**Background**

An operator of assembly lines runs and repairs its own machines. Its stations pick a part on one side, carry it across and set it down at one of two depths. It needs a two-axis linear gantry handling module that its fitters can bolt to a station and keep running themselves. It will take 150 a year.

**Goals**

- Carry 4 kg, gripper included.
- Travel 500 mm across at 1 m/s and 200 mm down at 0.8 m/s.
- Offer a third height, 125 mm below the top, chosen by the controller in each cycle.
- Repeat every end position within 0.05 mm. The lowest one must trim by at least 15 mm.
- Report every end position and the third height to the controller.
- Stop and hold the load when the energy supply is cut.
- Reach at least 140 mm below the lower edge of the mounting faces.

**Constraints**

- The station has two upright faces, each 80 mm wide and 401 mm high, 550 mm between centres. Each has M8 threads in pairs 40 mm apart, at 7.5, 20, 381 and 393.5 mm above its lower edge.
- With everything that moves, stay within 1,100 mm of width, 250 mm of depth from the mounting faces, and 750 mm above their lower edge.
- No more than 22 kg, so that two people can lift it in.
- Grippers mount with four M5 screws and 9 mm centring sleeves on a pattern of 40 x 20 mm. They need two 4 mm hoses and two thin leads.
- The station supplies air at 6 bar and 24 V DC. The hall is dry but dusty.
- Fitters have hand tools and know no motion programming. Parts that wear should be catalogue parts.
- Cost matters as for a middle-priced machine: repairs and standstill count for more than the purchase.

**Design reasoning**

**What the stops demand**

I estimate 13 kg moving across and 5.7 kg moving down, payload included. Holding these is easy. Stopping them in every cycle is what sizes the machine.

**Moving across**

1. **Air cylinders, not servo axes.** The job has two positions across and three down, all fixed. A belt axis with a motor would reach them, but it brings a drive, parameters and a brake that these fitters can't repair. Air is there, and metal stops set the positions.

2. **Rodless cylinders.** A rod cylinder of 500 mm stroke needs 2 x 500 mm plus half the 120 mm carriage, 1,060 mm before caps and joints, out of 1,100. A rodless barrel needs 650 mm: 500 of stroke, a piston of 128, two cap bosses of 8 and 3 mm left at each end.

3. **Two beams, 200 mm apart.** One piston of bore 25 gives 0.6 x 491 mm² = 295 N, which accelerates 13 kg at 23 m/s². That is enough for 1 m/s within 1 / (2 x 23) = 0.022 m, friction aside. But one beam's single ball slide would take the whole tipping moment of each stop; two slides share it. Both beams have a piston, so they use the same barrel, seals and bands, and the carriage is driven at both heights. The price is more energy at the stop.

4. **One absorber at each end, in the lower beam.** Energy: 0.5 x 13 x 1² + 2 x 295 N x 0.012 m = 13.6 J, against 15 J rated. Absorbers on both beams would have to be set alike. Both pistons also have adjustable air cushions. I allow 1,400 N for the blow. A sleeve locks the absorber and catches the carriage 0.5 mm later if someone screws it back too far.

5. **The blow's way to the frame.** It goes through the cap into the barrel and on through two 4 mm dowels in round holes: 700 N / 12.6 mm² = 56 MPa in shear, and 700 / (4 x 4) = 44 MPa on the aluminium. The outer dowels stand in slots, so the distance between the two dowels of a mount needs no close tolerance. The round holes set the spacing of the uprights. The uprights are 6061, 15 mm thick, with pockets 11 deep that save nearly 0.4 kg each.

6. **Slit down and forward.** The barrel's slit looks down at 45 degrees, so dust doesn't settle on it. One band seals it inside, another covers it, and acetal wipers clean the cover. The yoke drives the carriage through a notch that floats across the beam, so the rail alone guides.

**Moving down**

7. **One extruded housing, 72 x 50 mm, as cylinder and guide bed.** A bought cylinder beside a separate guide needs two mountings and more room. Here a bore of 20 lies behind a size 12 ball rail. Pulling up, the piston gives 0.6 x 264 mm² = 158 N for a weight of 56 N. The rod couples to the tool plate through a bush that floats 1 mm to each side, so it carries no side load.

8. **A slide stiff enough for the traverse's stop.** The net blow is (1,400 - 590) / 13 = 62 m/s², or about 350 N sideways on the lift. Two preloaded ball blocks 110 mm apart take it. An arched cover stiffens the slide bar, and its duct leads the gripper's lines down.

9. **Three heights on absorbers.** Energy at the bottom: 0.5 x 5.7 x 0.8² + (188 + 56) N x 0.01 m = 4.3 J, against 6 J. A steel striker keyed into the slide meets the upper and lower absorbers. For the middle height a small cylinder pushes a hardened 10 mm pin under a third absorber. At 600 N and 10 mm of lever the pin sees 6,000 / 97 mm³ = 62 MPa. The lower absorber stands in 35 mm of thread, so it can rise 20 mm and still hold by 13.

10. **Check valves, not a rod clamp, hold the load.** A piloted check valve sits on each lift port. When the air is cut, or the pilot hose fails, both shut at the cylinder. A clamp would not creep, but it is one more wearing mechanism. Worn seals could lower the load onto a fitter's hand, so a hand-set pin locks the raised slide for service. It sits in the arched cover and springs 5 mm out into the housing's front lip. It holds 188 + 56 = 244 N, which is 244 / (5 x 4) = 12 MPa on the lip. Pulled and turned, it stays parked.

**Lines that travel**

11. **An energy chain above the beams.** Loose coiled hoses would swing into the station at 1 m/s. A bought chain, 57 x 25 mm inside with 100 mm radius, carries five hoses and one cable. It lies in a trough with 2.2 mm to each side. On the left its loop swings out to 605 mm from the middle.

12. **Seven bought switches.** Two report the traverse's ends, three the lift's heights and two the pin. The lift's five plug into a distributor, so one cable runs through the chain.

**Making 150 a year**

- Barrel, module housing, arched cover and trough: 6063 from their own extrusion dies, since their hollow sections would waste most of a solid bar. The barrel is extruded closed, then slit; rail seat and bore are finished afterwards.
- Plates, caps, mounts and drivers: milled from 6061 plate and bar, with inside corners that a cutter can leave. The lower driver, which meets the absorbers, and the slide bar are 7075.
- Plug, piston, rod, glands, bush and sleeve: turned.
- Striker: 42CrMo4, ground to thickness for its key. Stop pin: stainless 420, hardened and ground.
- Conduit elbow: printed in PA12, because its passage bends and narrows inside.
- Bought: rails, ball slides, absorbers, seals, bands, switches, chain, check valves, locking pin, conduits and fittings.

**Assembly and service**

1. Screw rails to barrels, run on the slides, insert pistons, thread the bands, close the caps.
2. Dowel the beams to the uprights; screw them from the front.
3. Screw the carriage plate to both slides; fit absorbers and sleeves.
4. Build the lift module on the bench with its adapter plate and mast, then hang it on the carriage with ten screws from the front.
5. Add middle stop, trough, panel, chain, hoses and leads; set throttles and switches with 4 kg on the tool.

The traverse's absorbers come out through the caps from outside. For a traverse piston, the module and carriage plate come off first. Before a traverse cap is opened, both hand vents must be pressed together, because the check valves keep air in the barrels. With 3 bar left, one vent alone would let the other side drive the carriage with 0.3 x 982 = 295 N. Before work under the load, the lift goes up and the locking pin in. The lift's check valves keep air too, and have no vent: before its cylinder is opened, with the supply off and the pin in, both throttle fittings are slowly unscrewed until the air is out. That hazard stays open: no fitting should be loosened under pressure, so the lift needs throttle fittings with a hand vent.

**Check against the brief**

- Payload 4 kg at 1 and 0.8 m/s: the lift's absorbers are within rating, 4.3 of 6 J. The traverse's 13.6 of 15 J is too close for an estimated mass: what moves has to be weighed, and from 15.8 kg needs larger absorbers. Endurance, and the lift's flow at 0.8 m/s, to be tested.
- Travel 500 and 200 mm, third height at 125 mm: met; the stops leave 614 - 114, 224 - 24 and 181 - 56 mm.
- Repeatability 0.05 mm: to be tested. Absorber faces set it, not the pistons.
- Trim: met, 20 mm against 15.
- Position reports: met, with a switch for each end and height.
- Holding without supply: to be tested. Check valves hold the lift. The traverse has no brake and would coast to its absorber, so each of its two air feeds has a piloted check valve with a hand vent, on the lower cap. With 3 bar (0.4 N/mm² absolute) left on both sides of the pistons, the trapped air is a spring of 0.4 x 982 x 2 / 250 = 3.1 N/mm at mid-stroke. It stops 13 kg from 1 m/s within √(13 / 3,100) = 0.065 m, plus the way covered while the valves shut. The connection plan prescribes a dump valve that the 24 V holds open, so that a loss of current alone shuts them all too. The lift's creep through leakage, the traverse's run-on, its drift as the bands leak, and flow at 1 m/s are to be tested.
- Reach below the faces: met, 162 mm against 140, and 142 at full trim.
- Mounting and gripper patterns: met; M8 holes 40 mm apart at the station's four heights, M5 threads with 9 mm seats at 40 x 20 mm.
- Width: met, about 993 mm of 1,100, from chain loop to right absorber.
- Depth: about 206 mm of 250. Height: about 661 mm of 750. Neither is shown to be met: both are without the gripper conduits' free loops, whose room is to be worked out and tested. One conduit already ends pointing up at 657 mm.
- Mass: estimated at 17.1 to 19.6 kg against 22; to be weighed.
- Gripper lines: to be tested. The passage is 10 mm clear at its narrowest, but the conduits' free loops are only fitted with the gripper.
- Dust: to be tested.
- Catalogue wear parts: met for ball guides, seals, bands and absorbers; missed for the piston ends, band separators, wipers, glands, rod bush and stop pin, which are made to drawing. Only catalogue cylinders would cure most of this: will the buyer take these parts as spares from our stock instead?
- Hand tools: met with hex keys, a torque key, spanners, a screwdriver, a hammer, a punch and cutters.
- Cost: not costed; to be worked out for 150 a year before release.

Weak spots that stay open:

- Each traverse slide sees an estimated 88 to 94 N m at a stop, against 97 rated. Full load at full speed is the limit, and a load that hangs far below the tool face needs a lower speed, which the brief doesn't allow. The moment has to be worked out with weighed parts and the gripper's reach; without a clear margin, the slides must be larger.
- The slide bar's upper cover-screw holes see an estimated 90 MPa at a stop. In 6061 that would come close to the fatigue limit of 95, and a break could throw the load off, so the bar is 7075-T6: 159 / 90 MPa leaves a factor of 1.8, for dearer stock. The locking pin's hole in the cover sees an estimated 47 MPa, against 69 for 6063. Both need an endurance test.
- The stop pin pulls back with 141 N against an estimated 115 N of friction under load, so the controller raises the lift first.
- The traverse may run only with the lift up; that interlock belongs in the station's controller, which the buyer has yet to confirm.

The model that follows has no catalogue cylinders. Whether the buyer takes the spares from our stock is still open, and its release waits for the answer: a no means a redesign with such cylinders.

design.py (build123d, millimetres) builds the pieces and their assembly, and ends with product, the parts list, where each made piece names the folder of its shop programs. Its other words: bodies: what moves as one, the first standing still; joins: how the copies of a body hold; joints: a tree, each at 0 in the pose drawn; stops: copies that meet at the end of a range; loops: pins that close a linkage; followers: pushed along until they touch; cables: drawn only; order: each copy with the way it comes from, and how far; show: about six seconds of the product at work; stands: false if it is held, hung or bolted down; mounted: what a wall, door or bench holds; bends: pressed aside as the other moves; carries: the load of its use; yearly: how many are made in a year; spec: the ratings, loads, sizes and flows of such a product; drives: what moves each axis; tools: tool points with their payload. Part 1 of 4:

FILE: design.py
"""Two-axis pneumatic linear gantry: two rodless cylinders of bore 25 carry an upright linear module of bore 20."""
import math
from functools import cache

from build123d import *


X, Y, Z = Vector(1, 0, 0), Vector(0, 1, 0), Vector(0, 0, 1)
CUT = Mode.SUBTRACT
STANDING = (Align.CENTER, Align.CENTER, Align.MIN)
HANGING = (Align.CENTER, Align.CENTER, Align.MAX)
SIDES = (-1, 1)

# Threads: pitch, tap drill, clearance hole, counterbore. M10, M12 and M16 are the fine threads of connectors and absorbers.
# Socket head cap screws are of class 10.9. Every screw and stud that isn't a setting goes in with medium thread locker.
G18 = 9.728  # pipe thread G1/8, ISO 228
THREAD = {3: (0.5, 2.5, 3.4, 6), 4: (0.7, 3.3, 4.5, 7.5), 5: (0.8, 4.2, 5.5, 9.5), 6: (1, 5, 6.6, 11), 8: (1.25, 6.8, 9, 15), G18: (0.907, 8.8), 10: (1, 9), 12: (1, 11), 16: (1, 15)}
SINK = {3: 4.5, 4: 4.5, 5: 5.5}  # usual depth of a counterbore
LEAD, BORE_LEAD = 0.3, 0.8  # lead-in chamfers: of seats and spigots, and of the cylinders' bores, which seals enter
CORNER = 3.5  # inside corners of milled outlines
DOWEL_D, DOWEL_L, DOWEL_IN = 5, 12, 7
DOWEL_FLOAT = 0.5  # each way, in the slot that takes the second dowel of a pair
SLEEVE_D, SLEEVE_L, SEAT_DEPTH = 9, 4, 2.1  # centring sleeves in seats of 9 H7

# The frame. Heights count from the lower beam's axis; the uprights' front face is y = 0.
AXIS_HEIGHT = 91
Y_STROKE, Z_STROKE, MID_STROKE = 500, 200, 125
BEAM_Z = (0, 200)
UPRIGHT_X = (-275, 275)
UPRIGHT_W, UPRIGHT_T, UPRIGHT_Z = 80, 15, (-AXIS_HEIGHT, 310)
FOOT_HOLE_D = 9  # for the machine's M8 screws
FOOT_HOLES = [(s * x, z) for s in SIDES for x, z in ((32.5, 7.5), (20, 7.5), (20, 20))]  # from either end
SPARE_THREADS = [(0, 49), (0, 67.5), (0, 117), (0, 134.5)]
SPARE_HOLES = [(-22.5, 50), (22.5, 50)]
UPRIGHT_POCKET = (68, 11, [(-32, 32), (76, 108), (168, 232), (249, 280)])  # width, depth, spans
UPRIGHT_CLIPS = [(4, 155), (4, 240)]  # on the right edge, so that the back lies flat on the machine
UPRIGHT_SLOT_DEPTH = DOWEL_IN + 0.5  # under the mounts
MOUNT_W, MOUNT_H, MOUNT_T, EAR_T, EAR_Z, EAR_PIN_X, EAR_SINK = 37, 94, 10, 7, 40, 11.5, 4
BEAM_DOWEL, BEAM_DOWEL_IN = (4, 12), 4  # two in each mount place the barrel; the inner one takes the stops' blow, the outer stands in a slot
BEAM_DOWEL_DEPTH, BEAM_HOLE_X, BEAM_SLOT_X = BEAM_DOWEL_IN + 0.5, UPRIGHT_X[1] - EAR_PIN_X, UPRIGHT_X[1] + EAR_PIN_X

# A beam, about the axis of its bore.
BORE_Y, Y_BORE = -33, 25  # sized to H9
BARREL_L, BEAM_H, BACK, RAIL_SEAT = 650, 60, 23, -17
RAIL_SHOULDER = 1.5  # under the rail, milled with its seat
SLIT_ANGLE, SLIT_W, SLIT_FACE = 135, 5, 18.5  # the slit looks down and forward
BAND_W, BAND_FLANK, BAND_SEAT, BAND_DIP, BAND_RAMP, BAND_TRIM = 7.6, 23, 13.5, 7.2, (21, 46), 5  # inner sealing band
COVER_BAND_W, COVER_BAND_T, COVER_BAND_PROUD, COVER_BAND_RISE, COVER_BAND_RAMP, COVER_BAND_END = 8, 0.8, 0.2, 5, (21, 37.5), 320.5
COVER_BAND_SEAT = SLIT_FACE + COVER_BAND_PROUD - COVER_BAND_T
CATCH_W, CATCH_LIP, BARB, SNAP_H = 6, 1, 0.3, 2  # both bands snap into a groove in the slit's flanks
NUT_SLOT_Z, SLOT_NUT_T, NUT_SLOT = 22.5, 5, (5.4, 2, 9.4, 8)  # the slot's mouth, lip, chamber, depth
SWITCH_SLOT, Y_SWITCH_Z = (5.3, 1.8, 6.7, 6), -11  # for 8 mm T-slot proximity switches, clear of the bore's back wall
BARREL_VOIDS = [(3.7, 22.1, 19.4, 11.6), (18.6, 10.5, 4.8, 11)]  # y, z, width, height
LIP_VOID = [(13.2, -16.3), (-2, -16.3), (-2, -21.3), (4.7, -28), (13.2, -28)]
CLAMP_X, CLAMP_W, CLAMP_T, ANCHOR_X, ANCHOR_BITE = 316, -10.5, 3.04, 322.3, 0.25
CAP_T, CAP_FRONT, CAP_EDGE = 25, -42, 1
CAP_SCREWS = [(12.5, 12.5), (-12.5, 12.5), (12.5, -12.5)]
CAP_THREADS = [(16, 24), (-25, 24), (-20.5, 1.5), (16, -21)]
CAP_BOSS_D, CAP_BOSS_L, CAP_RING, CAP_GROOVE = 24.8, 8, (22, 2), (-6.8, -4.2)
FRONT_PORT, GALLERY_D = (-9.5, 2), 6
NEEDLE_Y, NEEDLE_BORE, NEEDLE_TAP, NEEDLE_SEAT_X = 8.5, (6.5, 4.2), 10, 8
ABSORBER_AT = (-30, -20.5)
CUSHION_LIP, CUSHION_GROOVE = (10.4, 1), (12, 4.2)  # diameter, width; the lip keeps the seal in as the spigot leaves
RAIL_W, RAIL_T, RAIL_Z, RAIL_SCREW_Z, STRIP_T = 25, 8, 9, 15, 0.3
RAIL_L = BARREL_L - 2  # ends short of the caps, so that they seat on the barrel
RAIL_SCREW_X = [75 * i for i in range(-4, 5)]  # under the cover strip
SLIDE_L, SLIDE_H, SLIDE_BACK, SLIDE_TOP = 112, 42, -21, -40
SLIDE_SCREWS = [(x, RAIL_Z + z) for x in (-40, 40) for z in (-13, 13)]
YOKE_L, YOKE_D, YOKE_FLAT, WEB_W, HEAD_W, HEAD_S, HEAD_SCREW_S = 36, 24.2, 11, 4, 13, (19.5, 31), 28
HEAD_WINDOW, HEAD_WINDOW_S, YOKE_CORNER, KNOB_D, KNOB_AT = (9.4, 4.8), 22.9, 2.5, 5, (16, 15.2)
SEPARATOR_TIP, SEPARATOR_KNEE, SEPARATOR_PLAY = 37, 10, 0.2
FIN_TIP, FIN_Z = -32, (-22, -17)
PISTON_END_L, PISTON_END_D, TENON_D, TENON_L, PIN_X, MAGNET_AT = 46, 24.4, 18, 15, 14.5, (5.6, -5.6)
WEAR_GROOVE, SEAL_GROOVE = (22, 33, 37), (17, 39, 43.4)  # root diameter, from, to
SPIGOT_D, SPIGOT_L, RAMP_W, RAMP_START, RAMP_ANGLE = 8, 16, 9.8, 3.3, 16
WIPER_L, SPRING_PIN, PISTON_MAGNET = 24, (2.5, 22), (6, 10)
DRIVER_BACK, DRIVER_T, DRIVER_NOTCH = -27.2, 15, -35.6
LOWER_DRIVER_L, LOWER_DRIVER_Z, DRIVER_SCREW_X = 114, -31, (-48, -28, 28, 48)
UPPER_DRIVER_L, UPPER_DRIVER_Z, UPPER_DRIVER_SCREW_X = 64, -29, (-25.5, 25.5)
STOP_SLEEVE_D, STOP_SLEEVE_AF, Y_DAMP = 21, 19, 12
Y_STOP_X = (Y_STROKE + LOWER_DRIVER_L) / 2
STOP_SLEEVE_L = BARREL_L / 2 - Y_STOP_X - 0.5

# The carriage.
PLATE_W, PLATE_T, PLATE_Z = 120, 14, (-16, 284)
PLATE_BACK = BORE_Y + SLIDE_TOP
PLATE_RELIEF = (64, 128, 7)
PLATE_WINDOWS = [(84, 34, 160), (56, 226, 272)]  # width, from, to
ADAPTER_T, NECK_W, NECK_TOP, NECK_R, REBATE = 11, 80, 376, 8, (37, 192, 3.5)
ADAPTER_WINDOWS = [(64, 32, 128), (64, 152, 248), (44, 272, 328)]
ADAPTER_BACK = PLATE_BACK - PLATE_T
ROW_X, ROW_Z, ROW_GRIP, ROW_SPARE_D = 53, (1, 91, 181, 208, 271), 4, 4.5
ROW_DOWELS, ROW_SPARES = [(-ROW_X, 116), (ROW_X, 239)], [(ROW_X, 116), (-ROW_X, 239), (-56, 156), (56, 156)]
MAST_T, MAST_Z, MAST_REBATE = 10, (285, 565), (553, 3.5)
MAST_SCREWS, MAST_DOWELS = [(x, z) for x in (-30, 30) for z in (300, 360)], [(-30, 330), (30, 330)]
MAST_SPARES, MAST_THREADS = [(-17, 558.5), (17, 558.5), (-30, 546), (0, 546), (30, 546)], [(0, 513), (0, 484.5)]
SHELF_SCREW_X, SHELF_SCREW_Z = (-30, 0, 30), 530
SHELF_L, SHELF_T = 85, 10
BOX_X, BOX_Z, BOX_T, BOX_FLOOR, BOX_SOCKET_H, PLUG_REACH = (-17, 40), (475, 520), 18, 8, 10, 22  # the switches' distributor, behind the mast
BOX_SOCKETS = [(x, z) for x in (-10.5, 10.5, 22.5, 34.5) for z in (484, 499)]
BOX_OUTLET = (BOX_X[1] + 8, BOX_T / 2, sum(BOX_Z) / 2)
MAST_HOLDER, MAST_POCKET = (-15, 383.5), (64, (398, 474), 7)  # on its back

# Trough and energy chain: inner size 57 x 25, bend radius 100.
CHAIN_Y, CHAIN_PITCH, CHAIN_R, CHAIN_W, CHAIN_INNER, CHAIN_H = -32.5, 46, 100, 73, 57, 35
LINKS = 27
LINK_PIN_D, BEND_PIVOT = 9, 17
LINK_SWING = 31
FIXED_PIVOT, MOVING_PIVOT, BRACKET_FLOOR = 253, -47, 4
BRACKET_SCREWS = [(x, y) for x in (38, 55) for y in (-22, 22)]
COMB_X, COMB_Z, TOOTH_Y, TOOTH_W, TIE_X = (60, 64, 76), (-15.1, -11.1), (-25, -15, -5, 5, 15, 25), 6, 70
TROUGH_W, TROUGH_H, TROUGH_WALL, TROUGH_FLOOR, LEDGE_W, LEDGE_H, TROUGH_Z = 81, 30, 1.8, 2, 9.5, 11, 324
TROUGH_FLARE = (1, 5)  # leads the links in; they have 2.2 to each side
ANGLE_W, ANGLE_ARM, ANGLE_LEG, ANGLE_T, ANGLE_SCREW_Z, TROUGH_SCREW_Y = 20, 60, 40, 6, (291, 303), (-20, -48)
SPACER_X, SPACER_W = (31, 66), 57
PANEL_ARM, PANEL_LEG, PANEL_T, PANEL_Y, PANEL_CUT = 40, 50, 6, (-69, -1), (23, -28)  # under the trough's right end
SMALL_UNIONS, LARGE_UNIONS = [(y, 308) for y in (-62, -49.5, -37)], [(y, 308) for y in (-23.5, -9)]
CABLE_SOCKET, LEAD_SOCKETS, SPARE_UNIONS = (-36, 293), [(-21.5, z) for z in (293, 280.5)], [(-9, z) for z in (293, 280.5)]
PANEL_X, CONNECTOR_PROUD = 326, 10
CHAIN_Z = TROUGH_Z + LEDGE_H + CHAIN_H / 2 + 0.1
SHELF_Z = TROUGH_Z + LEDGE_H + 2 * CHAIN_R

# The upright module; y counts from its back face.
MODULE_BACK = ADAPTER_BACK - ADAPTER_T
MODULE_W, MODULE_D, HOUSING_Z = 72, 50, (-19, 442)
Z_BORE, Z_BORE_Y = 20, -13.5  # sized to H9
CHANNEL_W, CHANNEL_FLOOR = 32, -32  # the lips leave the slide bar room to swing at the traverse's stops
RAIL_BED_W, RAIL_GROOVE, GUIDE_ROOM = 25, 1, 0.2  # rail and blocks lie against the right flanks of milled grooves, with this room on the left
BACK_POCKETS = (23, 20, 15, [(36, 130), (150, 218), (270, 330), (350, 376)])  # x, width, depth, spans
POCKET_X, POCKET_Y, STOP_X, STOP_Y = 32.5, (-46, -29), 22.5, -37.5  # the stops run behind the front lips
HOUSING_SCREWS, HOUSING_SEATS = [(x, z) for x in (-20, 20) for z in (20, 140, 260, 340)], [(-20, 20), (-20, 340)]
END_SCREWS = [(s * x, y) for s in SIDES for x, y in ((29, -7), (10, -26.5))]
Z_PORT_Z, PLUG_Z, PLUG_L = (-3, 227), 231, 22  # ports M5
TOP_CAP_T, BOTTOM_CAP_T, LIP, CAP_NOTCH = 10, 14, (-53, -56.5), (-2, 26.5, -33)
RISER_ROOM, CAP_OVAL, CAP_SPARES = 24, ((-31, -22), 13, 7, 1.5), [(-23, -24), (-14, -44)]
CAP_POST_X, CAP_POST_H, CAP_SET_Z = POCKET_X - 0.5, 21, -7.5  # the lower absorber's long thread, which trims the stroke by 0 to 20
STAY_AT, STAY_L, TOP_CAP_HOLE = (3.5, -10), HOUSING_Z[1] - PLUG_Z - PLUG_L, (-10, -4)
Z_RAIL_W, Z_RAIL_T, Z_RAIL_SCREW_Z = 12, 8, [25 * i - 1 for i in range(18)]  # size 12 miniature ball rail
BLOCK_W, BLOCK_L, BLOCK_H, BLOCK_Z = 27, 34.7, 13, (200.5, 310.5)
BLOCK_SCREWS, BLOCK_SINK, BLOCK_THREAD = [(x, z) for x in (-10, 10) for z in (-7.5, 7.5)], 5, 3.5
BAR_W, BAR_T, BAR_BACK, BAR_TOP, BAR_SHOULDER = 30, 10, CHANNEL_FLOOR - BLOCK_H, 436, 2
COVER_W, COVER_R, COVER_APEX, COVER_BACK, COVER_TOP = 60, 40, -72, -50.5, 278
COVER_SHOULDER, COVER_NECK_W, DUCT_D, DUCT_Y, SCOOP_Z, SCOOP_W = 247, 24, 13, -63.5, 258, 19
COVER_SCREWS = [(x, z) for x in (-9.5, 9.5) for z in (-15, 70, 160, 242)]
NOSE_SCREW_Z, NOSE_FLAT = 252.5, 6  # holds the conduit's elbow, from the right
LOCK_Z, LOCK_FACE, LOCK_L, LOCK_SINK_D, LOCK_HOLE_D = 185, -60, 9, 15, 7  # the locking pin, on the cover's left; it faces the housing at every height
SADDLE_W, SADDLE_Z, SADDLE_SCREW_Z, SADDLE_FLOOR, RISER_TIE_Z, RISER_TIE_DEPTH = 12, (411, 429), 416, 3, 423, 4  # behind the right conduit
STRIKER_Z, STRIKER_T, STRIKER_SCREW_X, STRIKER_KEY, ARM_TIP = 224, 12, (-9.5, 9.5), (13, 2.5), POCKET_X - 1
KEY_PLAY = 0.05  # of the ground striker in the slide bar's key slot
CARRIER_T, CARRIER_SCREW_X, LIFT_MAGNET, LIFT_MAGNET_AT = 12, 10.2, (5, 8), (28, -33.5)
Z_SWITCH_Y, Z_SWITCH_Z = -23, [COVER_TOP + CARRIER_T - LIFT_MAGNET[1] / 2 - travel for travel in (0, MID_STROKE, Z_STROKE)]
MODULE_CLIP = (-10, 385)  # on the right side
Z_ABSORBER_L, Z_ABSORBER_PLAIN, Z_DAMP, LOCK_NUT_T = 57, 2, 10, 4
POST_D, POST_Z, POST_THREAD, POST_SCREW_Z = 16, (276, 436), 20, (414, 422, 430)
POST_AT = (-STOP_X, POCKET_Y[1] - POST_D / 2)
ROD_D, ROD_Z, ROD_STUD, ROD_FLATS = 8, (-36, 202), 12, (7, 8)
ROD_LENGTH = ROD_Z[1] - ROD_Z[0]
BUSH_D, BUSH_FLANGE, BUSH_WEB, BUSH_FLOAT, BUSH_PLAY, WASHER_T = 9, (15, 2.5), 5, 1, 0.15, 2  # the rod's floating coupling
BUSH_END = ROD_Z[0] - BUSH_FLANGE[1] - BUSH_WEB - BUSH_PLAY
Z_PISTON_L, Z_PISTON_D, GLAND_L, GLAND_FLANGE = 20, 19.6, 12, (23, 3)
TOOL_Z, TOOL_W, TOOL_FRONT, TOOL_SINK = (-53, -34), MODULE_W + 2, -57, 8
TOOL_GRID = [(x, y) for x in (-20, 20) for y in (-15, -35)]
BAR_SCREW_X, BAR_DOWEL, BAR_DOWEL_X = (-6, 6), (3, 10), (-12, 12)
BAR_DOWEL_DEPTH = BAR_DOWEL[1] / 2 + 0.5
SIDE_T, SIDE_Y, SIDE_H, SIDE_TOP_Z = 13, (-44, -6), 50, 402
SIDE_HOLES = [(-14, 9.5), (-35, 9.5), (-14, 34)]
TOOL_BLOCK_H = 33
HOLDER_Y, HOLDER_Z, HOLDER_H, HOLDER_REACH, HOLDER_FLOOR = -24.5, 11.5, 19, 24, 4
CONDUIT_Y, NW17, NW23, RIB = -75, 21.2, 28.5, 4.5  # corrugated conduits NW17 and NW23, and their pitch
ELBOW_Z, LONG_RIBS, LEFT_RIBS, STUB_RIBS, SHORT_RIBS, LEG_Y, LEG_SOCKET = 300, 43, 27, 13, 10, 16.7, -36
PIN_D, PIN_STROKE, STOP_BORE, STOP_PILOT = 10, 16, 20, 14  # the intermediate stop's cylinder
MID_ABSORBER_Z = STRIKER_Z + STRIKER_T + Z_ABSORBER_PLAIN - Z_ABSORBER_L
PIN_Z = MID_ABSORBER_Z - MID_STROKE - PIN_D / 2
STOP_Z, STOP_BLOCK, STOP_SCREWS, STOP_PORT_X, STOP_PLUG = (-3, 70), (34, -21, -50.5), [(-9, 14), (-9, 26)], (8, 29.7), (7, -54, 15)
STOP_SLOT_Z, PIN_MAGNET = (PIN_Z + 9.5, PIN_Z - 9.5), (18, 8, 3)  # switches for the pin out and in


# Features that many pieces share.
def on(point, normal=Z):
    return Plane(Vector(point), z_dir=normal).location


def block(xs, ys, zs, mode=Mode.ADD):
    with Locations((min(xs), min(ys), min(zs))):
        Box(abs(xs[1] - xs[0]), abs(ys[1] - ys[0]), abs(zs[1] - zs[0]), align=Align.MIN, mode=mode)


def boss(point, normal, d, length):
    with Locations(on(point, normal)):
        Cylinder(d / 2, length, align=STANDING)


def hole(points, normal, d, depth):
    with Locations(*[on(p, normal) for p in points]):
        Cylinder(d / 2, depth, align=HANGING, mode=CUT)


def lead_in(points, normal, d, size):
    with Locations(*[on(p, normal) for p in points]):
        Cone(d / 2, d / 2 + size, size, align=HANGING, mode=CUT)


def fitted(points, normal, d, depth):
    """A reamed or bored hole with its lead-in."""
    hole(points, normal, d, depth)
    lead_in(points, normal, d, LEAD)


def dowelled(points, normal, d, depth):
    """A blind reamed hole, drilled a little deeper."""
    fitted(points, normal, d, depth)
    hole(points, normal, d - 0.2, depth + 0.5)


def dowel_slot(point, normal, partner, d, depth):
    """A slot with its lead-in. It points at the partner dowel's round hole, so it stops the turn and leaves their distance free."""
    plane = Plane(point, x_dir=Vector(partner) - Vector(point), z_dir=normal)
    for width, deep, taper in ((d, depth, 0), (d + 2 * LEAD, LEAD, 45)):
        with BuildSketch(plane) as shape:
            SlotCenterToCenter(2 * DOWEL_FLOAT, width)
        extrude(shape.sketch, amount=deep, dir=-normal, taper=taper, mode=CUT)


def tapped(points, normal, size, depth):
    """A blind thread, drilled three pitches deeper."""
    pitch, core = THREAD[size][:2]
    hole(points, normal, size, depth)
    hole(points, normal, core, depth + 3 * pitch)


def counterbored(points, normal, size, depth, sink=None):
    hole(points, normal, THREAD[size][2], depth)
    hole(points, normal, THREAD[size][3], sink or SINK[size])


def pocket(plane, width, span, depth, radius=7):
    with BuildSketch(plane) as shape:
        with Locations((0, sum(span) / 2)):
            RectangleRounded(width, span[1] - span[0], radius)
    extrude(shape.sketch, amount=-depth, mode=CUT)


def round_at(corners, radius):
    """Rounds those corners of the sketch in hand."""
    fillet([min(vertices(), key=lambda v: math.dist((v.X, v.Y), c)) for c in corners], radius)


def turned(profile, mode=Mode.ADD):
    """Revolves a list of (radius, z) about z."""
    with BuildSketch(Plane.XZ) as half:
        Polygon(*profile, align=None)
    revolve(half.sketch, Axis.Z, mode=mode)


def t_slot(place, mouth, lip, chamber, depth):
    """Cuts a T-slot out of the sketch in hand; it goes in along the place's -x."""
    with Locations(place):
        Rectangle(lip, mouth, align=(Align.MAX, Align.CENTER), mode=CUT)
        with Locations((-lip, 0)):
            Rectangle(depth - lip, chamber, align=(Align.MAX, Align.CENTER), mode=CUT)


def hexagon(plane, across, length, mode=Mode.ADD):
    with BuildSketch(plane) as shape:
        RegularPolygon(across / 2, 6, major_radius=False)
    extrude(shape.sketch, amount=length, mode=mode)


def groove(outer, root, start, end):
    return [(outer / 2, start), (root / 2, start), (root / 2, end), (outer / 2, end)]


# The frame.
def upright_dowels():
    """The slot and the round hole for each mount"""
    return [[(s * EAR_PIN_X, 0, beam + EAR_Z) for s in SIDES] for beam in BEAM_Z]


def make_upright():
    with BuildPart() as part:
        block((-UPRIGHT_W / 2, UPRIGHT_W / 2), (0, UPRIGHT_T), UPRIGHT_Z)
        hole([(x, 0, end + way * z) for end, way in zip(UPRIGHT_Z, (1, -1)) for x, z in FOOT_HOLES], -Y, FOOT_HOLE_D, UPRIGHT_T)
        width, depth, spans = UPRIGHT_POCKET
        for span in spans:
            pocket(Plane((0, UPRIGHT_T, 0), x_dir=X, z_dir=Y), width, (-span[1], -span[0]), depth)
        threads = [(0, beam + s * EAR_Z) for beam in BEAM_Z for s in SIDES] + SPARE_THREADS + [(0, z) for z in ANGLE_SCREW_Z]
        hole([(x, 0, z) for x, z in threads], -Y, 5, UPRIGHT_T)
        hole([(x, 0, z) for x, z in SPARE_HOLES], -Y, 5.5, UPRIGHT_T)
        tapped([(UPRIGHT_W / 2, y, z) for y, z in UPRIGHT_CLIPS], X, 4, 7.5)
        for slot, partner in upright_dowels():
            fitted([partner], -Y, DOWEL_D, UPRIGHT_T)
            dowel_slot(slot, -Y, partner, DOWEL_D, UPRIGHT_SLOT_DEPTH)
    return part.part


def make_profile_mount():
    with BuildPart() as part:
        with BuildSketch(Plane.XZ):
            Rectangle(MOUNT_W, MOUNT_H)
            chamfer(vertices(), 1.5)
        extrude(amount=EAR_T)
        block((-MOUNT_W / 2, MOUNT_W / 2), (-MOUNT_T, 0), (-BEAM_H / 2 + 1, BEAM_H / 2 - 1))
        counterbored([(0, -EAR_T, s * EAR_Z) for s in SIDES], -Y, 5, EAR_T, EAR_SINK)
        fitted([(a * EAR_PIN_X, -EAR_T, s * EAR_Z) for a in SIDES for s in SIDES], -Y, DOWEL_D, EAR_T)
        counterbored([(0, 0, s * NUT_SLOT_Z) for s in SIDES], Y, 5, MOUNT_T)
        fitted([(s * EAR_PIN_X, -MOUNT_T, 0) for s in SIDES], -Y, BEAM_DOWEL[0], MOUNT_T)
    return part.part


def trough_section():
    half, inner = TROUGH_W / 2, TROUGH_W / 2 - TROUGH_WALL
    with BuildSketch() as section:
        Polygon((0, 0), (half + 2, 0), (half + 2, 2), (half, 2), (half, TROUGH_H), (inner + TROUGH_FLARE[0], TROUGH_H), (inner, TROUGH_H - TROUGH_FLARE[1]),
                (inner, LEDGE_H), (inner - LEDGE_W, LEDGE_H), (inner - LEDGE_W, TROUGH_FLOOR), (0, TROUGH_FLOOR), align=None)
        with Locations((inner, 2.2)):
            Rectangle(LEDGE_W - 2, LEDGE_H - 4.2, align=(Align.MAX, Align.MIN), mode=CUT)
        mirror(about=Plane.YZ)
    return section.sketch


def make_trough():
    with BuildPart() as part:
        extrude(Plane.YZ * trough_section(), amount=BARREL_L / 2, both=True, dir=X)
        screws = [(x, y - CHAIN_Y, TROUGH_FLOOR) for x in UPRIGHT_X for y in TROUGH_SCREW_Y]
        hole(screws + [(FIXED_PIVOT + x, y, TROUGH_FLOOR) for x, y in BRACKET_SCREWS], Z, THREAD[5][2], TROUGH_FLOOR)
    return part.part


def make_trough_angle():
    """Stock angle 60 x 40 x 6, fitted with its leg hanging down"""
    with BuildPart() as part:
        block((-ANGLE_W / 2, ANGLE_W / 2), (0, ANGLE_ARM), (0, ANGLE_T))
        block((-ANGLE_W / 2, ANGLE_W / 2), (0, ANGLE_T), (0, ANGLE_LEG))
        hole([(0, -y, 0) for y in TROUGH_SCREW_Y], -Z, 5, ANGLE_T)
        hole([(0, 0, TROUGH_Z - z) for z in ANGLE_SCREW_Z], -Y, THREAD[5][2], ANGLE_T)
    return part.part


def make_chain_spacer():
    with BuildPart() as part:
        block(SPACER_X, (-SPACER_W / 2, SPACER_W / 2), (TROUGH_FLOOR - LEDGE_H, 0))
        hole([(x, y, 0) for x, y in BRACKET_SCREWS], Z, THREAD[5][2], LEDGE_H)
    return part.part


def panel_corner():
    """The corner that is cut off the connector panel's leg, as (y, depth under the trough)."""
    return [(PANEL_Y[0], PANEL_CUT[0]), (PANEL_CUT[1], PANEL_LEG), (PANEL_Y[0], PANEL_LEG)]


def make_connector_panel():
    """Stock angle 50 x 40 x 6, fitted with its leg hanging down. Two spare threads take the unions of a gripper"""
    with BuildPart() as part:
        block((0, PANEL_ARM), PANEL_Y, (0, PANEL_T))
        block((0, PANEL_T), PANEL_Y, (0, PANEL_LEG))
        with BuildSketch(Plane.YZ):
            Polygon(*panel_corner(), align=None)
        extrude(amount=PANEL_T, dir=X, mode=CUT)
        hole([(PANEL_X - FIXED_PIVOT - x, CHAIN_Y + y, 0) for x, y in BRACKET_SCREWS], -Z, 5, PANEL_T)
        for size, places in ((10, SMALL_UNIONS + LEAD_SOCKETS + SPARE_UNIONS), (12, LARGE_UNIONS + [CABLE_SOCKET])):
            hole([(0, y, TROUGH_Z - z) for y, z in places], -X, size, PANEL_T)
    return part.part


# A beam. The piston's pieces lie with z along the slit.
SLIT = Rot(SLIT_ANGLE, 0, 0)


def band_wedge():
    """The sealing band and its seat: the pressure presses their flanks together."""
    half, spread = BAND_W / 2, 3 * math.tan(math.radians(BAND_FLANK))
    return [(half, BAND_SEAT), (-half, BAND_SEAT), (-half - spread, BAND_SEAT - 3), (half + spread, BAND_SEAT - 3)]


def snap_lips(base, way):
    """A band's two barbed lips, which stand from its seat into the slit and catch behind the groove's edges."""
    neck = SLIT_W / 2 - 0.05
    half = [(neck, 0), (neck, CATCH_LIP - 0.05), (SLIT_W / 2 + BARB, CATCH_LIP + BARB), (neck - 0.15, SNAP_H), (1.3, SNAP_H), (1, 0.8)]
    return [(w, base + way * s) for w, s in half + [(-w, s) for w, s in half[::-1]]][::way]


def barrel_section(stock=0, sizing=0):
    """Extruded closed, with stock on its back, on the rail's seat and in the bore; the slit is milled."""
    top, reach, shoulder, ledge = BEAM_H / 2, SLIT_FACE * math.sqrt(2), RAIL_SEAT - RAIL_SHOULDER, RAIL_Z - RAIL_W / 2 + stock
    with BuildSketch() as section:
        Polygon((BACK + stock, -top), (BACK + stock, top), (-8, top), (-9.5, top - 1.5), (-13, top - 1.5), (RAIL_SEAT - stock, RAIL_Z + RAIL_W / 2 + 1 - 1.5 * stock),
                (RAIL_SEAT - stock, ledge), (shoulder, ledge), (shoulder, -reach - shoulder), (top - reach, -top), align=None)
        Circle(Y_BORE / 2 - sizing, mode=CUT)
        with Locations(Rot(0, 0, SLIT_ANGLE)):
            Polygon(*band_wedge(), align=None, mode=CUT)
            with Locations((0, COVER_BAND_SEAT)):
                Rectangle(COVER_BAND_W + 0.4, 1, align=(Align.CENTER, Align.MIN), mode=CUT)
        for z, (mouth, lip, chamber, depth) in ((-NUT_SLOT_Z, NUT_SLOT), (NUT_SLOT_Z, NUT_SLOT), (Y_SWITCH_Z, SWITCH_SLOT)):
            t_slot(Pos(BACK + stock, z), mouth, lip + stock, chamber, depth + stock)
        for y, z, width, height in BARREL_VOIDS:
            with Locations((y, z)):
                RectangleRounded(width, height, 2, mode=CUT)
        Polygon(*LIP_VOID, align=None, mode=CUT)
        round_at(LIP_VOID, 2)
    return section.sketch


def clamp_spots():
    return [(SLIT * Pos(s * CLAMP_X, CLAMP_W, SLIT_FACE)).position for s in SIDES]


SLIT_WAY = (SLIT * Pos(Z)).position


def barrel_dowels():
    """The slot and the round hole for each mount"""
    return [[(s * x, BACK, 0) for x in (BEAM_SLOT_X, BEAM_HOLE_X)] for s in SIDES]


def make_barrel():
    with BuildPart() as part:
        extrude(Plane.YZ * barrel_section(), amount=BARREL_L / 2, both=True, dir=X)
        with Locations(SLIT):
            Box(BARREL_L, SLIT_W, BEAM_H / 2, align=STANDING, mode=CUT)
        with Locations(SLIT * Pos(0, 0, BAND_SEAT + CATCH_LIP)):
            Box(BARREL_L, CATCH_W, COVER_BAND_SEAT - BAND_SEAT - 2 * CATCH_LIP, align=STANDING, mode=CUT)
        for slot, partner in barrel_dowels():
            dowelled([partner], Y, BEAM_DOWEL[0], BEAM_DOWEL_DEPTH)
            dowel_slot(slot, Y, partner, BEAM_DOWEL[0], BEAM_DOWEL_DEPTH)
        for s in SIDES:
            tapped([(s * BARREL_L / 2, y, z) for y, z in CAP_SCREWS], s * X, 4, 11)
            lead_in([(s * BARREL_L / 2, 0, 0)], s * X, Y_BORE, BORE_LEAD)
        tapped([(x, RAIL_SEAT, RAIL_SCREW_Z) for x in RAIL_SCREW_X], -Y, 4, 8)
        tapped(clamp_spots(), SLIT_WAY, 3, 5.8)
    return part.part


def make_right_cap():
    top = BEAM_H / 2
    with BuildPart() as part:
        with BuildSketch(Plane.YZ):
            Polygon((BACK, -top), (BACK, top), (CAP_FRONT, top), (CAP_FRONT, -top), align=None)
            chamfer(vertices(), CAP_EDGE)
        extrude(amount=CAP_T, dir=X)
        boss((0, 0, 0), -X, CAP_BOSS_D, CAP_BOSS_L)
        chamfer(faces().sort_by(Axis.X)[0].edges(), LEAD)
        with BuildSketch(Plane.YZ.offset(CAP_GROOVE[0])):
            Circle(Y_BORE / 2)
            Circle(CAP_RING[0] / 2, mode=CUT)
        extrude(amount=CAP_GROOVE[1] - CAP_GROOVE[0], mode=CUT)
        # Air way: back port, gallery, cushion bore, and the needle's bypass
        hole([(-CAP_BOSS_L, 0, 0)], -X, *CUSHION_LIP)
        hole([(CUSHION_LIP[1] - CAP_BOSS_L, 0, 0)], -X, *CUSHION_GROOVE)
        hole([(-CAP_BOSS_L, 0, 0)], -X, SPIGOT_D + 0.5, CAP_BOSS_L + CAP_T / 2 + GALLERY_D / 2)
        hole([(-CAP_BOSS_L, NEEDLE_Y, 0)], -X, 2, CAP_BOSS_L + NEEDLE_SEAT_X + 1)
        hole([(CAP_T / 2, BACK, 0)], Y, GALLERY_D, BACK - FRONT_PORT[0] + 5)
        tapped([(CAP_T / 2, BACK, 0)], Y, G18, 7)
        hole([(CAP_T, *FRONT_PORT)], X, G18, 8)
        hole([(CAP_T, *FRONT_PORT)], X, THREAD[G18][1], 12)
        fitted([(CAP_T, NEEDLE_Y, 0)], X, *NEEDLE_BORE)
        hole([(CAP_T, NEEDLE_Y, 0)], X, 5, NEEDLE_TAP)
        hole([(CAP_T, NEEDLE_Y, 0)], X, THREAD[5][1], CAP_T - NEEDLE_SEAT_X)
        counterbored([(CAP_T, y, z) for y, z in CAP_SCREWS], X, 4, CAP_T)
        tapped([(CAP_T, y, z) for y, z in CAP_THREADS], X, 4, 8)
        hole([(CAP_T, *ABSORBER_AT)], X, 16, CAP_T)  # M16 x 1
    return part.part


def make_left_cap():
    with BuildPart() as part:
        add(mirror(make_right_cap(), Plane.YZ, mode=Mode.PRIVATE))
    return part.part


NEEDLE_RING, NEEDLE_GROOVE, NEEDLE_THREAD, NEEDLE_L = (4.8, 1), (15.5, 16.8), (8.7, 13.7), 18.2
NEEDLE_PROFILE = [(0, 0), (0.5, 0), (1.5, 3.5), (1.5, NEEDLE_THREAD[0]), (1.9, NEEDLE_THREAD[0]), (2.5, NEEDLE_THREAD[0] + 0.6), (2.5, NEEDLE_THREAD[1]), (1.9, NEEDLE_THREAD[1]),
                  (1.9, 14.9), (3.2, 14.9), *groove(6.4, NEEDLE_RING[0] + 0.1, *NEEDLE_GROOVE), (3.2, NEEDLE_L - LEAD), (3.2 - LEAD, NEEDLE_L), (0, NEEDLE_L)]
NEEDLE_SLOT, NEEDLE_AT = (0.8, 1), CAP_T - NEEDLE_L


def make_cushion_needle():
    """M5. Flush with the cap it leaves 0.9 mm2 open, and 0.7 of a turn shuts it; its O-ring seals it and keeps it set"""
    with BuildPart() as part:
        turned(NEEDLE_PROFILE)
        with Locations((0, 0, NEEDLE_L)):
            Box(8, *NEEDLE_SLOT, align=HANGING, mode=CUT)
    return part.part


def yoke_section():
    fin = lambda y, z: tuple((Rot(0, 0, -SLIT_ANGLE) * Pos(y, z)).position)[:2]
    with BuildSketch() as section:
        Circle(YOKE_D / 2)
        with Locations((0, YOKE_FLAT)):
            Rectangle(YOKE_D, 3, align=(Align.CENTER, Align.MIN), mode=CUT)  # passes under the band's seat
        Rectangle(WEB_W, HEAD_S[1], align=(Align.CENTER, Align.MIN))
        with Locations((0, sum(HEAD_S) / 2)):
            Rectangle(HEAD_W, HEAD_S[1] - HEAD_S[0])
        with Locations(Rot(0, 0, -SLIT_ANGLE) * Pos(FIN_TIP, FIN_Z[0])):
            Rectangle(13, FIN_Z[1] - FIN_Z[0], align=Align.MIN)
        round_at([(side * WEB_W / 2, s) for side in SIDES for s in (YOKE_FLAT, HEAD_S[0])] + [fin(-22, FIN_Z[0]), fin(-26, FIN_Z[1])], YOKE_CORNER)
    return section.sketch


def make_piston_yoke():
    """The sealing band dips through its bore and the cover band passes through its head; the separators keep both off the metal"""
    with BuildPart() as part:
        extrude(Plane.YZ * yoke_section(), amount=YOKE_L / 2, both=True, dir=X)
        with BuildSketch(Plane.YZ):
            with Locations((0, HEAD_WINDOW_S)):
                SlotOverall(*HEAD_WINDOW)
        extrude(amount=YOKE_L / 2, both=True, mode=CUT)
        hole([(YOKE_L / 2, 0, 0)], X, TENON_D, YOKE_L)
        for s in SIDES:
            lead_in([(s * YOKE_L / 2, 0, 0)], s * X, TENON_D, LEAD)
            tapped([(s * YOKE_L / 2, 0, HEAD_SCREW_S)], s * X, 3, 8)
        hole([(s * PIN_X, YOKE_D / 2, 0) for s in SIDES], Y, SPRING_PIN[0], YOKE_D)
        hole([(s * KNOB_AT[0], HEAD_W / 2, KNOB_AT[1]) for s in SIDES], Y, KNOB_D, HEAD_W)
    return part.part


def make_band_separator():
    """Runs in the slit on each end of the yoke, hooked in by its knob, and peels the two bands out of their catch"""
    root, low, high = YOKE_L / 2 + SEPARATOR_PLAY / 2, BAND_SEAT + SNAP_H - BAND_DIP + 0.05, COVER_BAND_SEAT - SNAP_H + COVER_BAND_RISE - 0.05
    knees = [(BAND_RAMP[0], low), (COVER_BAND_RAMP[0], high)]
    tip = [(SEPARATOR_TIP, s + rise * (SEPARATOR_TIP - start) / (end - start)) for s, rise, (start, end) in ((low, BAND_DIP, BAND_RAMP), (high, -COVER_BAND_RISE, COVER_BAND_RAMP))]
    with BuildPart() as part:
        with BuildSketch():
            Polygon((root, low), knees[0], *tip, knees[1], (root, high), align=None)
            round_at(knees, SEPARATOR_KNEE)
            round_at(tip, 1.2)
            with Locations(KNOB_AT):
                Circle(KNOB_D / 2 - SEPARATOR_PLAY)
                Rectangle(KNOB_D, KNOB_D / 2, align=(Align.MIN, Align.CENTER))
        extrude(amount=WEB_W)
    return part.part


def piston_end_profile():
    r, tenon, spigot, tip = PISTON_END_D / 2, TENON_D / 2 - 0.03, SPIGOT_D / 2, PISTON_END_L + SPIGOT_L
    return [(0, -TENON_L), (tenon - 0.5, -TENON_L), (tenon, 0.5 - TENON_L), (tenon, 0), (r, 0), *groove(PISTON_END_D, *WEAR_GROOVE), *groove(PISTON_END_D, *SEAL_GROOVE),
            (r, PISTON_END_L - 1), (r - 1, PISTON_END_L), (spigot, PISTON_END_L), (spigot, tip - 2), (spigot - 1, tip), (0, tip)]


def magnet_pockets():
    return [(s * MAGNET_AT[0], MAGNET_AT[1], -TENON_L) for s in SIDES]


def make_piston_end():
    """Carries the lip seal and the cushion spigot, and its ramp snaps the band back into its seat. The slit lies toward +y"""
    with BuildPart() as part:
        turned(piston_end_profile())
        with Locations(Pos(0, RAMP_START, 0) * Rot(-RAMP_ANGLE, 0, 0) * Pos(0, 0, -2 * TENON_L)):
            Box(RAMP_W, TENON_D, PISTON_END_L + 2 * TENON_L, align=(Align.CENTER, Align.MIN, Align.MIN), mode=CUT)
        hole(magnet_pockets(), -Z, PISTON_MAGNET[0] + 0.1, TENON_L + PISTON_MAGNET[1] + 0.1)
        hole([(TENON_D / 2, 0, PIN_X - YOKE_L / 2)], X, SPRING_PIN[0], TENON_D)
    return part.part


WIPER_POCKET = (9, 20.5, 5.7)  # width, length, depth


def make_band_wiper():
    """Snaps the cover band back into the slit, and wipes it"""
    with BuildPart() as part:
        block((0, WIPER_L), (-HEAD_W / 2, HEAD_W / 2), (SLIT_FACE + COVER_BAND_PROUD, HEAD_S[1]))
        width, length, depth = WIPER_POCKET
        with BuildSketch(Plane.XY.offset(SLIT_FACE)):
            RectangleRounded(2 * length, width, 2)
        extrude(amount=depth, mode=CUT)
        hole([(WIPER_L, 0, HEAD_SCREW_S)], X, THREAD[3][2], WIPER_L)
    return part.part


BAND_CLAMP = (13.3, 20, 4.5)  # length, width, and the screw's distance from the edges


def make_band_clamp():
    """Keeps the cover band from creeping; its set screw pins the sealing band on the cap's boss. Turned over, it fits the other end"""
    length, width, edge = BAND_CLAMP
    with BuildPart() as part:
        with BuildSketch():
            with Locations((-edge, -edge)):
                RectangleRounded(length, width, 1.5, align=Align.MIN)
            Circle(THREAD[3][2] / 2, mode=CUT)
        extrude(amount=CLAMP_T)
        hole([(ANCHOR_X - CLAMP_X, -CLAMP_W, CLAMP_T)], Z, 3, CLAMP_T)
    return part.part


def driver_blank(length, front, bottom):
    """The notch takes the yoke's fin: it drives along the beam and floats across it."""
    half = YOKE_L / 2 + 0.1
    with BuildSketch(Plane.XY.offset(bottom)) as shape:
        with Locations((0, (front + DRIVER_BACK) / 2)):
            Rectangle(length, DRIVER_BACK - front)
        with Locations((0, DRIVER_BACK)):
            RectangleRounded(2 * half, 2 * (DRIVER_BACK - DRIVER_NOTCH), CORNER, mode=CUT)
    extrude(shape.sketch, amount=DRIVER_T)


DRIVER_SCREW_Y = SLIDE_TOP - PLATE_T / 2


def make_lower_driver():
    with BuildPart() as part:
        driver_blank(LOWER_DRIVER_L, SLIDE_TOP - PLATE_T + 0.5, LOWER_DRIVER_Z)
        counterbored([(x, DRIVER_SCREW_Y, LOWER_DRIVER_Z) for x in DRIVER_SCREW_X], -Z, 5, DRIVER_T)
    return part.part


def make_upper_driver():
    with BuildPart() as part:
        driver_blank(UPPER_DRIVER_L, SLIDE_TOP, UPPER_DRIVER_Z)
        hole([(x, SLIDE_TOP, UPPER_DRIVER_Z + DRIVER_T / 2) for x in UPPER_DRIVER_SCREW_X], -Y, 5, DRIVER_BACK - SLIDE_TOP)
    return part.part


def stop_sleeve_profile():
    r = STOP_SLEEVE_D / 2
    return [(8, 0), (r - 0.5, 0), (r, 0.5), *groove(STOP_SLEEVE_D, STOP_SLEEVE_D - 1, 11, 13), (r, STOP_SLEEVE_L - 1), (r - 1, STOP_SLEEVE_L), (8, STOP_SLEEVE_L)]


STOP_SLEEVE_FLAT = 9  # a hexagon for a spanner of 19, which the barrel leaves only a quarter turn


def make_stop_sleeve():
    """Locks the absorber, M16 x 1, whose face sets the end position. With the absorber screwed back, it keeps the piston off the cap."""
    with BuildPart() as part:
        turned(stop_sleeve_profile())
        with BuildSketch():
            Circle(STOP_SLEEVE_D)
            RegularPolygon(STOP_SLEEVE_AF / 2, 6, major_radius=False, rotation=30, mode=CUT)
        extrude(amount=STOP_SLEEVE_FLAT, mode=CUT)
    return part.part


# The carriage. Each plate's back face is y = 0.
def row_screws():
    return [(s * ROW_X, z) for z in ROW_Z for s in SIDES]


def plate_screws():
    return [(x, beam + z) for beam in BEAM_Z for x, z in SLIDE_SCREWS]


def upper_driver_screws():
    return [(x, BEAM_Z[1] + UPPER_DRIVER_Z + DRIVER_T / 2) for x in UPPER_DRIVER_SCREW_X]


def make_carriage_plate():
    half = PLATE_W / 2
    with BuildPart() as part:
        block((-half, half), (-PLATE_T, 0), PLATE_Z)
        block((-half, half), (-PLATE_RELIEF[2], 0), PLATE_RELIEF[:2], CUT)
        for width, *span in PLATE_WINDOWS:
            pocket(Plane.XZ.offset(PLATE_T), width, span, PLATE_T)
        counterbored([(x, -PLATE_T, z) for x, z in plate_screws() + upper_driver_screws()], -Y, 5, PLATE_T)
        hole([(x, -PLATE_T, z) for x, z in row_screws()], -Y, 5, PLATE_T)
        fitted([(x, -PLATE_T, z) for x, z in ROW_DOWELS], -Y, DOWEL_D, PLATE_T)
        tapped([(x, -PLATE_T / 2, PLATE_Z[0]) for x in DRIVER_SCREW_X], -Z, 5, 9)
    return part.part


def adapter_dowels():
    """The slot, on the right, and the round hole for the carriage plate and for the mast"""
    return [[(x, 0, z) for x, z in pair[::-1]] for pair in (ROW_DOWELS, MAST_DOWELS)]


def make_adapter_plate():
    half, neck, (bottom, shoulder), (rebate_x, rebate_z, rebate) = PLATE_W / 2, NECK_W / 2, PLATE_Z, REBATE
    with BuildPart() as part:
        with BuildSketch(Plane.XZ):
            Polygon((-half, bottom), (half, bottom), (half, shoulder), (neck, shoulder), (neck, NECK_TOP), (-neck, NECK_TOP), (-neck, shoulder), (-half, shoulder), align=None)
            round_at([(s * neck, shoulder) for s in SIDES], NECK_R)
        extrude(amount=ADAPTER_T)
        with BuildSketch(Plane.XZ.offset(ADAPTER_T)):
            with Locations(*[(s * (rebate_x + half), rebate_z + NECK_TOP / 2) for s in SIDES]):
                RectangleRounded(PLATE_W, NECK_TOP, 7)
        extrude(amount=-rebate, mode=CUT)
        for width, *span in ADAPTER_WINDOWS:
            pocket(Plane.XZ.offset(ADAPTER_T), width, span, ADAPTER_T)
        counterbored([(x, -ADAPTER_T, z) for x, z in row_screws()], -Y, 5, ADAPTER_T, ADAPTER_T - ROW_GRIP)
        for slot, partner in adapter_dowels():
            fitted([partner], Y, DOWEL_D, ADAPTER_T)
            dowel_slot(slot, Y, partner, DOWEL_D, ADAPTER_T)
        hole([(x, 0, z) for x, z in ROW_SPARES], Y, ROW_SPARE_D, ADAPTER_T)
        hole([(x, 0, z) for x, z in MAST_SCREWS], Y, 5, ADAPTER_T)
        counterbored([(x, 0, z) for x, z in HOUSING_SCREWS], Y, 5, ADAPTER_T)
        fitted([(x, -ADAPTER_T, z) for x, z in HOUSING_SEATS], -Y, SLEEVE_D, SEAT_DEPTH)
    return part.part


def make_mast():
    with BuildPart() as part:
        block((-NECK_W / 2, NECK_W / 2), (-MAST_T, 0), MAST_Z)
        block((-NECK_W / 2, NECK_W / 2), (-MAST_REBATE[1], 0), (MAST_REBATE[0], MAST_Z[1]), CUT)
        pocket(Plane.XZ, *MAST_POCKET[:2], -MAST_POCKET[2])
        counterbored([(x, 0, z) for x, z in MAST_SCREWS], Y, 5, MAST_T)
        fitted([(x, -MAST_T, z) for x, z in MAST_DOWELS], -Y, DOWEL_D, MAST_T)
        counterbored([(x, -MAST_T, z) for x, z in MAST_SPARES + [(x, SHELF_SCREW_Z) for x in SHELF_SCREW_X]], -Y, 5, MAST_T)
        hole([(x, 0, z) for x, z in MAST_THREADS + [MAST_HOLDER]], Y, 5, MAST_T)
    return part.part


MAST_BACK = ADAPTER_BACK + MAST_T


def make_chain_shelf():
    with BuildPart() as part:
        block((-NECK_W / 2, NECK_W / 2), (0, SHELF_L), (-SHELF_T, 0))
        tapped([(x, 0, SHELF_SCREW_Z - SHELF_Z) for x in SHELF_SCREW_X], -Y, 5, 9)
        hole([(MOVING_PIVOT + x, CHAIN_Y - MAST_BACK + y, 0) for x, y in BRACKET_SCREWS], Z, 5, SHELF_T)
    return part.part


# The upright module.
def housing_section(stock=0, sizing=0):
    """Extruded with stock on its back and in the bore."""
    half = MODULE_W / 2
    with BuildSketch() as section:
        Rectangle(MODULE_W, MODULE_D, align=(Align.CENTER, Align.MAX))
        chamfer(vertices(), 0.6)
        if stock:
            Rectangle(MODULE_W - 1.2, stock, align=(Align.CENTER, Align.MIN))
        with Locations((0, Z_BORE_Y)):
            Circle(Z_BORE / 2 - sizing, mode=CUT)
        with Locations((0, CHANNEL_FLOOR - RAIL_GROOVE)):
            Rectangle(CHANNEL_W, MODULE_D, align=(Align.CENTER, Align.MAX), mode=CUT)
        with Locations(*[(s * (POCKET_X + RAIL_BED_W / 2) / 2, sum(POCKET_Y) / 2) for s in SIDES]):
            RectangleRounded(POCKET_X - RAIL_BED_W / 2, POCKET_Y[1] - POCKET_Y[0], 1, mode=CUT)
        t_slot(Pos(half, Z_SWITCH_Y), *SWITCH_SLOT)
        with Locations((-23.5, -22.3)):
            RectangleRounded(18, 7.4, 2, mode=CUT)
        with Locations((20.8, -22.3)):
            RectangleRounded(12.6, 7.4, 2, mode=CUT)
    return section.sketch


def side_screws(upper):
    return [(y, z + (SIDE_TOP_Z if upper else TOOL_Z[0])) for y, z in (SIDE_HOLES[::2] if upper else SIDE_HOLES[:2])]

def make_module_housing():
    half, (bottom, top) = MODULE_W / 2, HOUSING_Z
    with BuildPart() as part:
        extrude(Plane.XY.offset(bottom) * housing_section(), amount=top - bottom, dir=Z)
        block((-Z_RAIL_W / 2 - GUIDE_ROOM, Z_RAIL_W / 2), (CHANNEL_FLOOR - RAIL_GROOVE, CHANNEL_FLOOR), HOUSING_Z, CUT)
        middle, width, depth, spans = BACK_POCKETS
        for s in SIDES:
            for span in spans:
                pocket(Plane((s * middle, 0, 0), x_dir=-X, z_dir=Y), width, span, depth, 5)
        tapped([(x, y, bottom) for x, y in END_SCREWS], -Z, 4, 9)
        tapped([(x, y, top) for x, y in END_SCREWS], Z, 4, 9)
        tapped([(x, 0, z) for x, z in HOUSING_SCREWS], Y, 5, 12)
        fitted([(x, 0, z) for x, z in HOUSING_SEATS], Y, SLEEVE_D, SEAT_DEPTH)
        lead_in([(0, Z_BORE_Y, bottom)], -Z, Z_BORE, BORE_LEAD)
        lead_in([(0, Z_BORE_Y, top)], Z, Z_BORE, BORE_LEAD)
        rail_screws = [(0, CHANNEL_FLOOR, z) for z in Z_RAIL_SCREW_Z]
        hole(rail_screws, -Y, 3, 5.3)
        hole(rail_screws, -Y, THREAD[3][1], 6.1)  # no deeper: the bore lies behind
        hole([(-STOP_X, -MODULE_D, z) for z in POST_SCREW_Z], -Y, 4, 5)
        tapped([(half, Z_BORE_Y, z) for z in Z_PORT_Z], X, 5, 6)
        hole([(half, Z_BORE_Y, z) for z in Z_PORT_Z], X, 3.2, half)
        fitted([(half, STOP_Y, PIN_Z)], X, STOP_PILOT, 5)
        hole([(half, STOP_Y, STRIKER_Z + STRIKER_T / 2)], X, 4.5, 5)  # for the key to the striker's set screw
        hole([(-half, STOP_Y, CAP_SET_Z)], -X, 4.5, 5)  # and to the lower absorber's
        hole([(-STOP_X, -MODULE_D, LOCK_Z)], -Y, LOCK_HOLE_D, 5)  # for the locking pin, with 1 mm all round
        tapped([(half, y, z) for y, z in STOP_SCREWS + [MODULE_CLIP]], X, 4, 9)
        tapped([(-half, y, z) for y, z in side_screws(True)], -X, 4, 9)
    return part.part


def make_top_cap():
    half, lip = MODULE_W / 2, COVER_W / 2
    with BuildPart() as part:
        with BuildSketch():
            with BuildLine():
                Polyline((-lip, LIP[0]), (-lip, -MODULE_D), (-half, -MODULE_D), (-half, 0), (half, 0), (half, -MODULE_D), (lip, -MODULE_D), (lip, LIP[0]))
                ThreePointArc((lip, LIP[0]), (0, LIP[1]), (-lip, LIP[0]))
            make_face()
            round_at([(s * lip, -MODULE_D) for s in SIDES], 2.5)
            with Locations((sum(CAP_NOTCH[:2]) / 2, CAP_NOTCH[2])):
                RectangleRounded(CAP_NOTCH[1] - CAP_NOTCH[0], MODULE_D, CORNER, align=(Align.CENTER, Align.MAX), mode=CUT)
            with Locations((0, CONDUIT_Y)):
                Circle(RISER_ROOM, mode=CUT)
        extrude(amount=TOP_CAP_T, dir=Z)
        middle, length, width, depth = CAP_OVAL
        with BuildSketch(Plane.XY.offset(TOP_CAP_T)):
            with Locations(middle):
                SlotOverall(length, width, rotation=90)
        extrude(amount=-depth, mode=CUT)
        counterbored([(*CAP_SPARES[1], TOP_CAP_T)], Z, 4, TOP_CAP_T)
        counterbored([(x, y, TOP_CAP_T) for x, y in END_SCREWS], Z, 4, TOP_CAP_T)
        hole([(*POST_AT, TOP_CAP_T)], Z, 8, TOP_CAP_T)
        counterbored([(*STAY_AT, TOP_CAP_T)], Z, 3, TOP_CAP_T)
        hole([(*place, TOP_CAP_T) for place in (TOP_CAP_HOLE, CAP_SPARES[0])], Z, THREAD[3][2], TOP_CAP_T)
    return part.part


def make_bottom_cap():
    with BuildPart() as part:
        with BuildSketch():
            Rectangle(MODULE_W, MODULE_D, align=(Align.CENTER, Align.MAX))
            with Locations((0, BAR_BACK + BAR_SHOULDER + 3)):
                RectangleRounded(CHANNEL_W, MODULE_D, CORNER, align=(Align.CENTER, Align.MAX), mode=CUT)
        extrude(amount=-BOTTOM_CAP_T)
        with BuildSketch():
            with Locations((-STOP_X, STOP_Y)):
                Circle(POST_D / 2)
                Rectangle(CAP_POST_X - STOP_X, POST_D, align=(Align.MAX, Align.CENTER))
        extrude(amount=CAP_POST_H)
        counterbored([(x, y, -BOTTOM_CAP_T) for x, y in END_SCREWS], -Z, 4, BOTTOM_CAP_T)
        hole([(0, Z_BORE_Y, 0)], Z, ROD_D + 1, BOTTOM_CAP_T)
        hole([(0, Z_BORE_Y, 0)], Z, GLAND_FLANGE[0] + 0.5, GLAND_FLANGE[1])
        hole([(-STOP_X, STOP_Y, CAP_POST_H)], Z, 12, CAP_POST_H + BOTTOM_CAP_T)  # M12 x 1
        hole([(-CAP_POST_X, STOP_Y, CAP_SET_Z - HOUSING_Z[0])], -X, 4, CAP_POST_X - STOP_X)  # its set screw
        hole([(STOP_X, STOP_Y, 0)], Z, 13, BOTTOM_CAP_T)
    return part.part


Z_RING, Z_RING_GROOVE, GLAND_RING_AT, PLUG_RING_AT = (17, 2), 2.65, 5, 3  # O-ring of the gland and the plug
ROD_SEAL = (14, 4)


def gland_profile():
    r, (flange, thick), bush = Z_BORE / 2 - 0.05, GLAND_FLANGE, ROD_D / 2 + 0.025
    return [(ROD_SEAL[0] / 2, -thick), (flange / 2, -thick), (flange / 2, 0), (r, 0),
            *groove(2 * r, Z_RING[0], GLAND_RING_AT, GLAND_RING_AT + Z_RING_GROOVE), (r, GLAND_L - 1), (r - 0.5, GLAND_L),
            (bush + LEAD, GLAND_L), (bush, GLAND_L - LEAD), (bush, ROD_SEAL[1] - thick), (ROD_SEAL[0] / 2, ROD_SEAL[1] - thick)]


def make_rod_gland():
    with BuildPart() as part:
        turned(gland_profile())
    return part.part


def plug_profile():
    r = Z_BORE / 2 - 0.05
    return [(0, 0), (r - 0.5, 0), (r, 1), *groove(2 * r, Z_RING[0], PLUG_RING_AT, PLUG_RING_AT + Z_RING_GROOVE), (r, PLUG_L - 0.5), (r - 0.5, PLUG_L), (0, PLUG_L)]


def make_bore_plug():
    """Ends the working length of the bore"""
    with BuildPart() as part:
        turned(plug_profile())
        tapped([(STAY_AT[0], STAY_AT[1] - Z_BORE_Y, PLUG_L)], Z, 6, ROD_STUD + 1.5)
    return part.part


Z_WEAR_GROOVE, Z_SEAL_GROOVE = (17, 3, 8), (14, 11, 15.4)


def z_piston_profile():
    r = Z_PISTON_D / 2
    return [(0, 0), (r - 0.5, 0), (r, 0.5), *groove(Z_PISTON_D, *Z_WEAR_GROOVE), *groove(Z_PISTON_D, *Z_SEAL_GROOVE), (r, Z_PISTON_L - 0.5), (r - 0.5, Z_PISTON_L), (0, Z_PISTON_L)]


def make_lift_piston():
    with BuildPart() as part:
        turned(z_piston_profile())
        tapped([(0, 0, 0)], -Z, 6, ROD_STUD + 1.5)
    return part.part


def rod_profile(length):
    r = ROD_D / 2
    return [(0, 0), (r - 0.4, 0), (r, 1), (r, length), (2.3, length), (2.3, length + 2), (3, length + 2), (3, length + ROD_STUD - 0.7), (2.3, length + ROD_STUD), (0, length + ROD_STUD)]


def make_piston_rod():
    """From ground bar 8 h9, with a stud M6 and flats for a spanner"""
    with BuildPart() as part:
        turned(rod_profile(ROD_LENGTH))
        for s in SIDES:
            block((s * ROD_FLATS[0] / 2, s * ROD_D), (-ROD_D, ROD_D), (0, ROD_FLATS[1]), CUT)
        tapped([(0, 0, 0)], -Z, 5, 11)
    return part.part


def bush_profile():
    (flange, thick), r, bore, end = BUSH_FLANGE, BUSH_D / 2, THREAD[5][2] / 2, BUSH_END - ROD_Z[0]
    return [(bore, end), (r - LEAD, end), (r, end + LEAD), (r, -thick), (flange / 2, -thick), (flange / 2, -LEAD), (flange / 2 - LEAD, 0), (bore, 0)]


def make_rod_bush():
    """Screwed to the rod with 3 N m. Its flange and the washer push and pull the tool plate, which floats between them, so the rod takes no side load"""
    with BuildPart() as part:
        turned(bush_profile())
    return part.part


def make_plug_stay():
    """Holds the bore's plug off the top cap"""
    with BuildPart() as part:
        turned(rod_profile(STAY_L))
        tapped([(0, 0, 0)], -Z, 3, 8)
    return part.part


def post_profile():
    r, length = POST_D / 2, POST_Z[1] - POST_Z[0]
    return [(0, 0), (r - 0.5, 0), (r, 0.5), (r, length - 0.5), (r - 0.5, length), (0, length)]
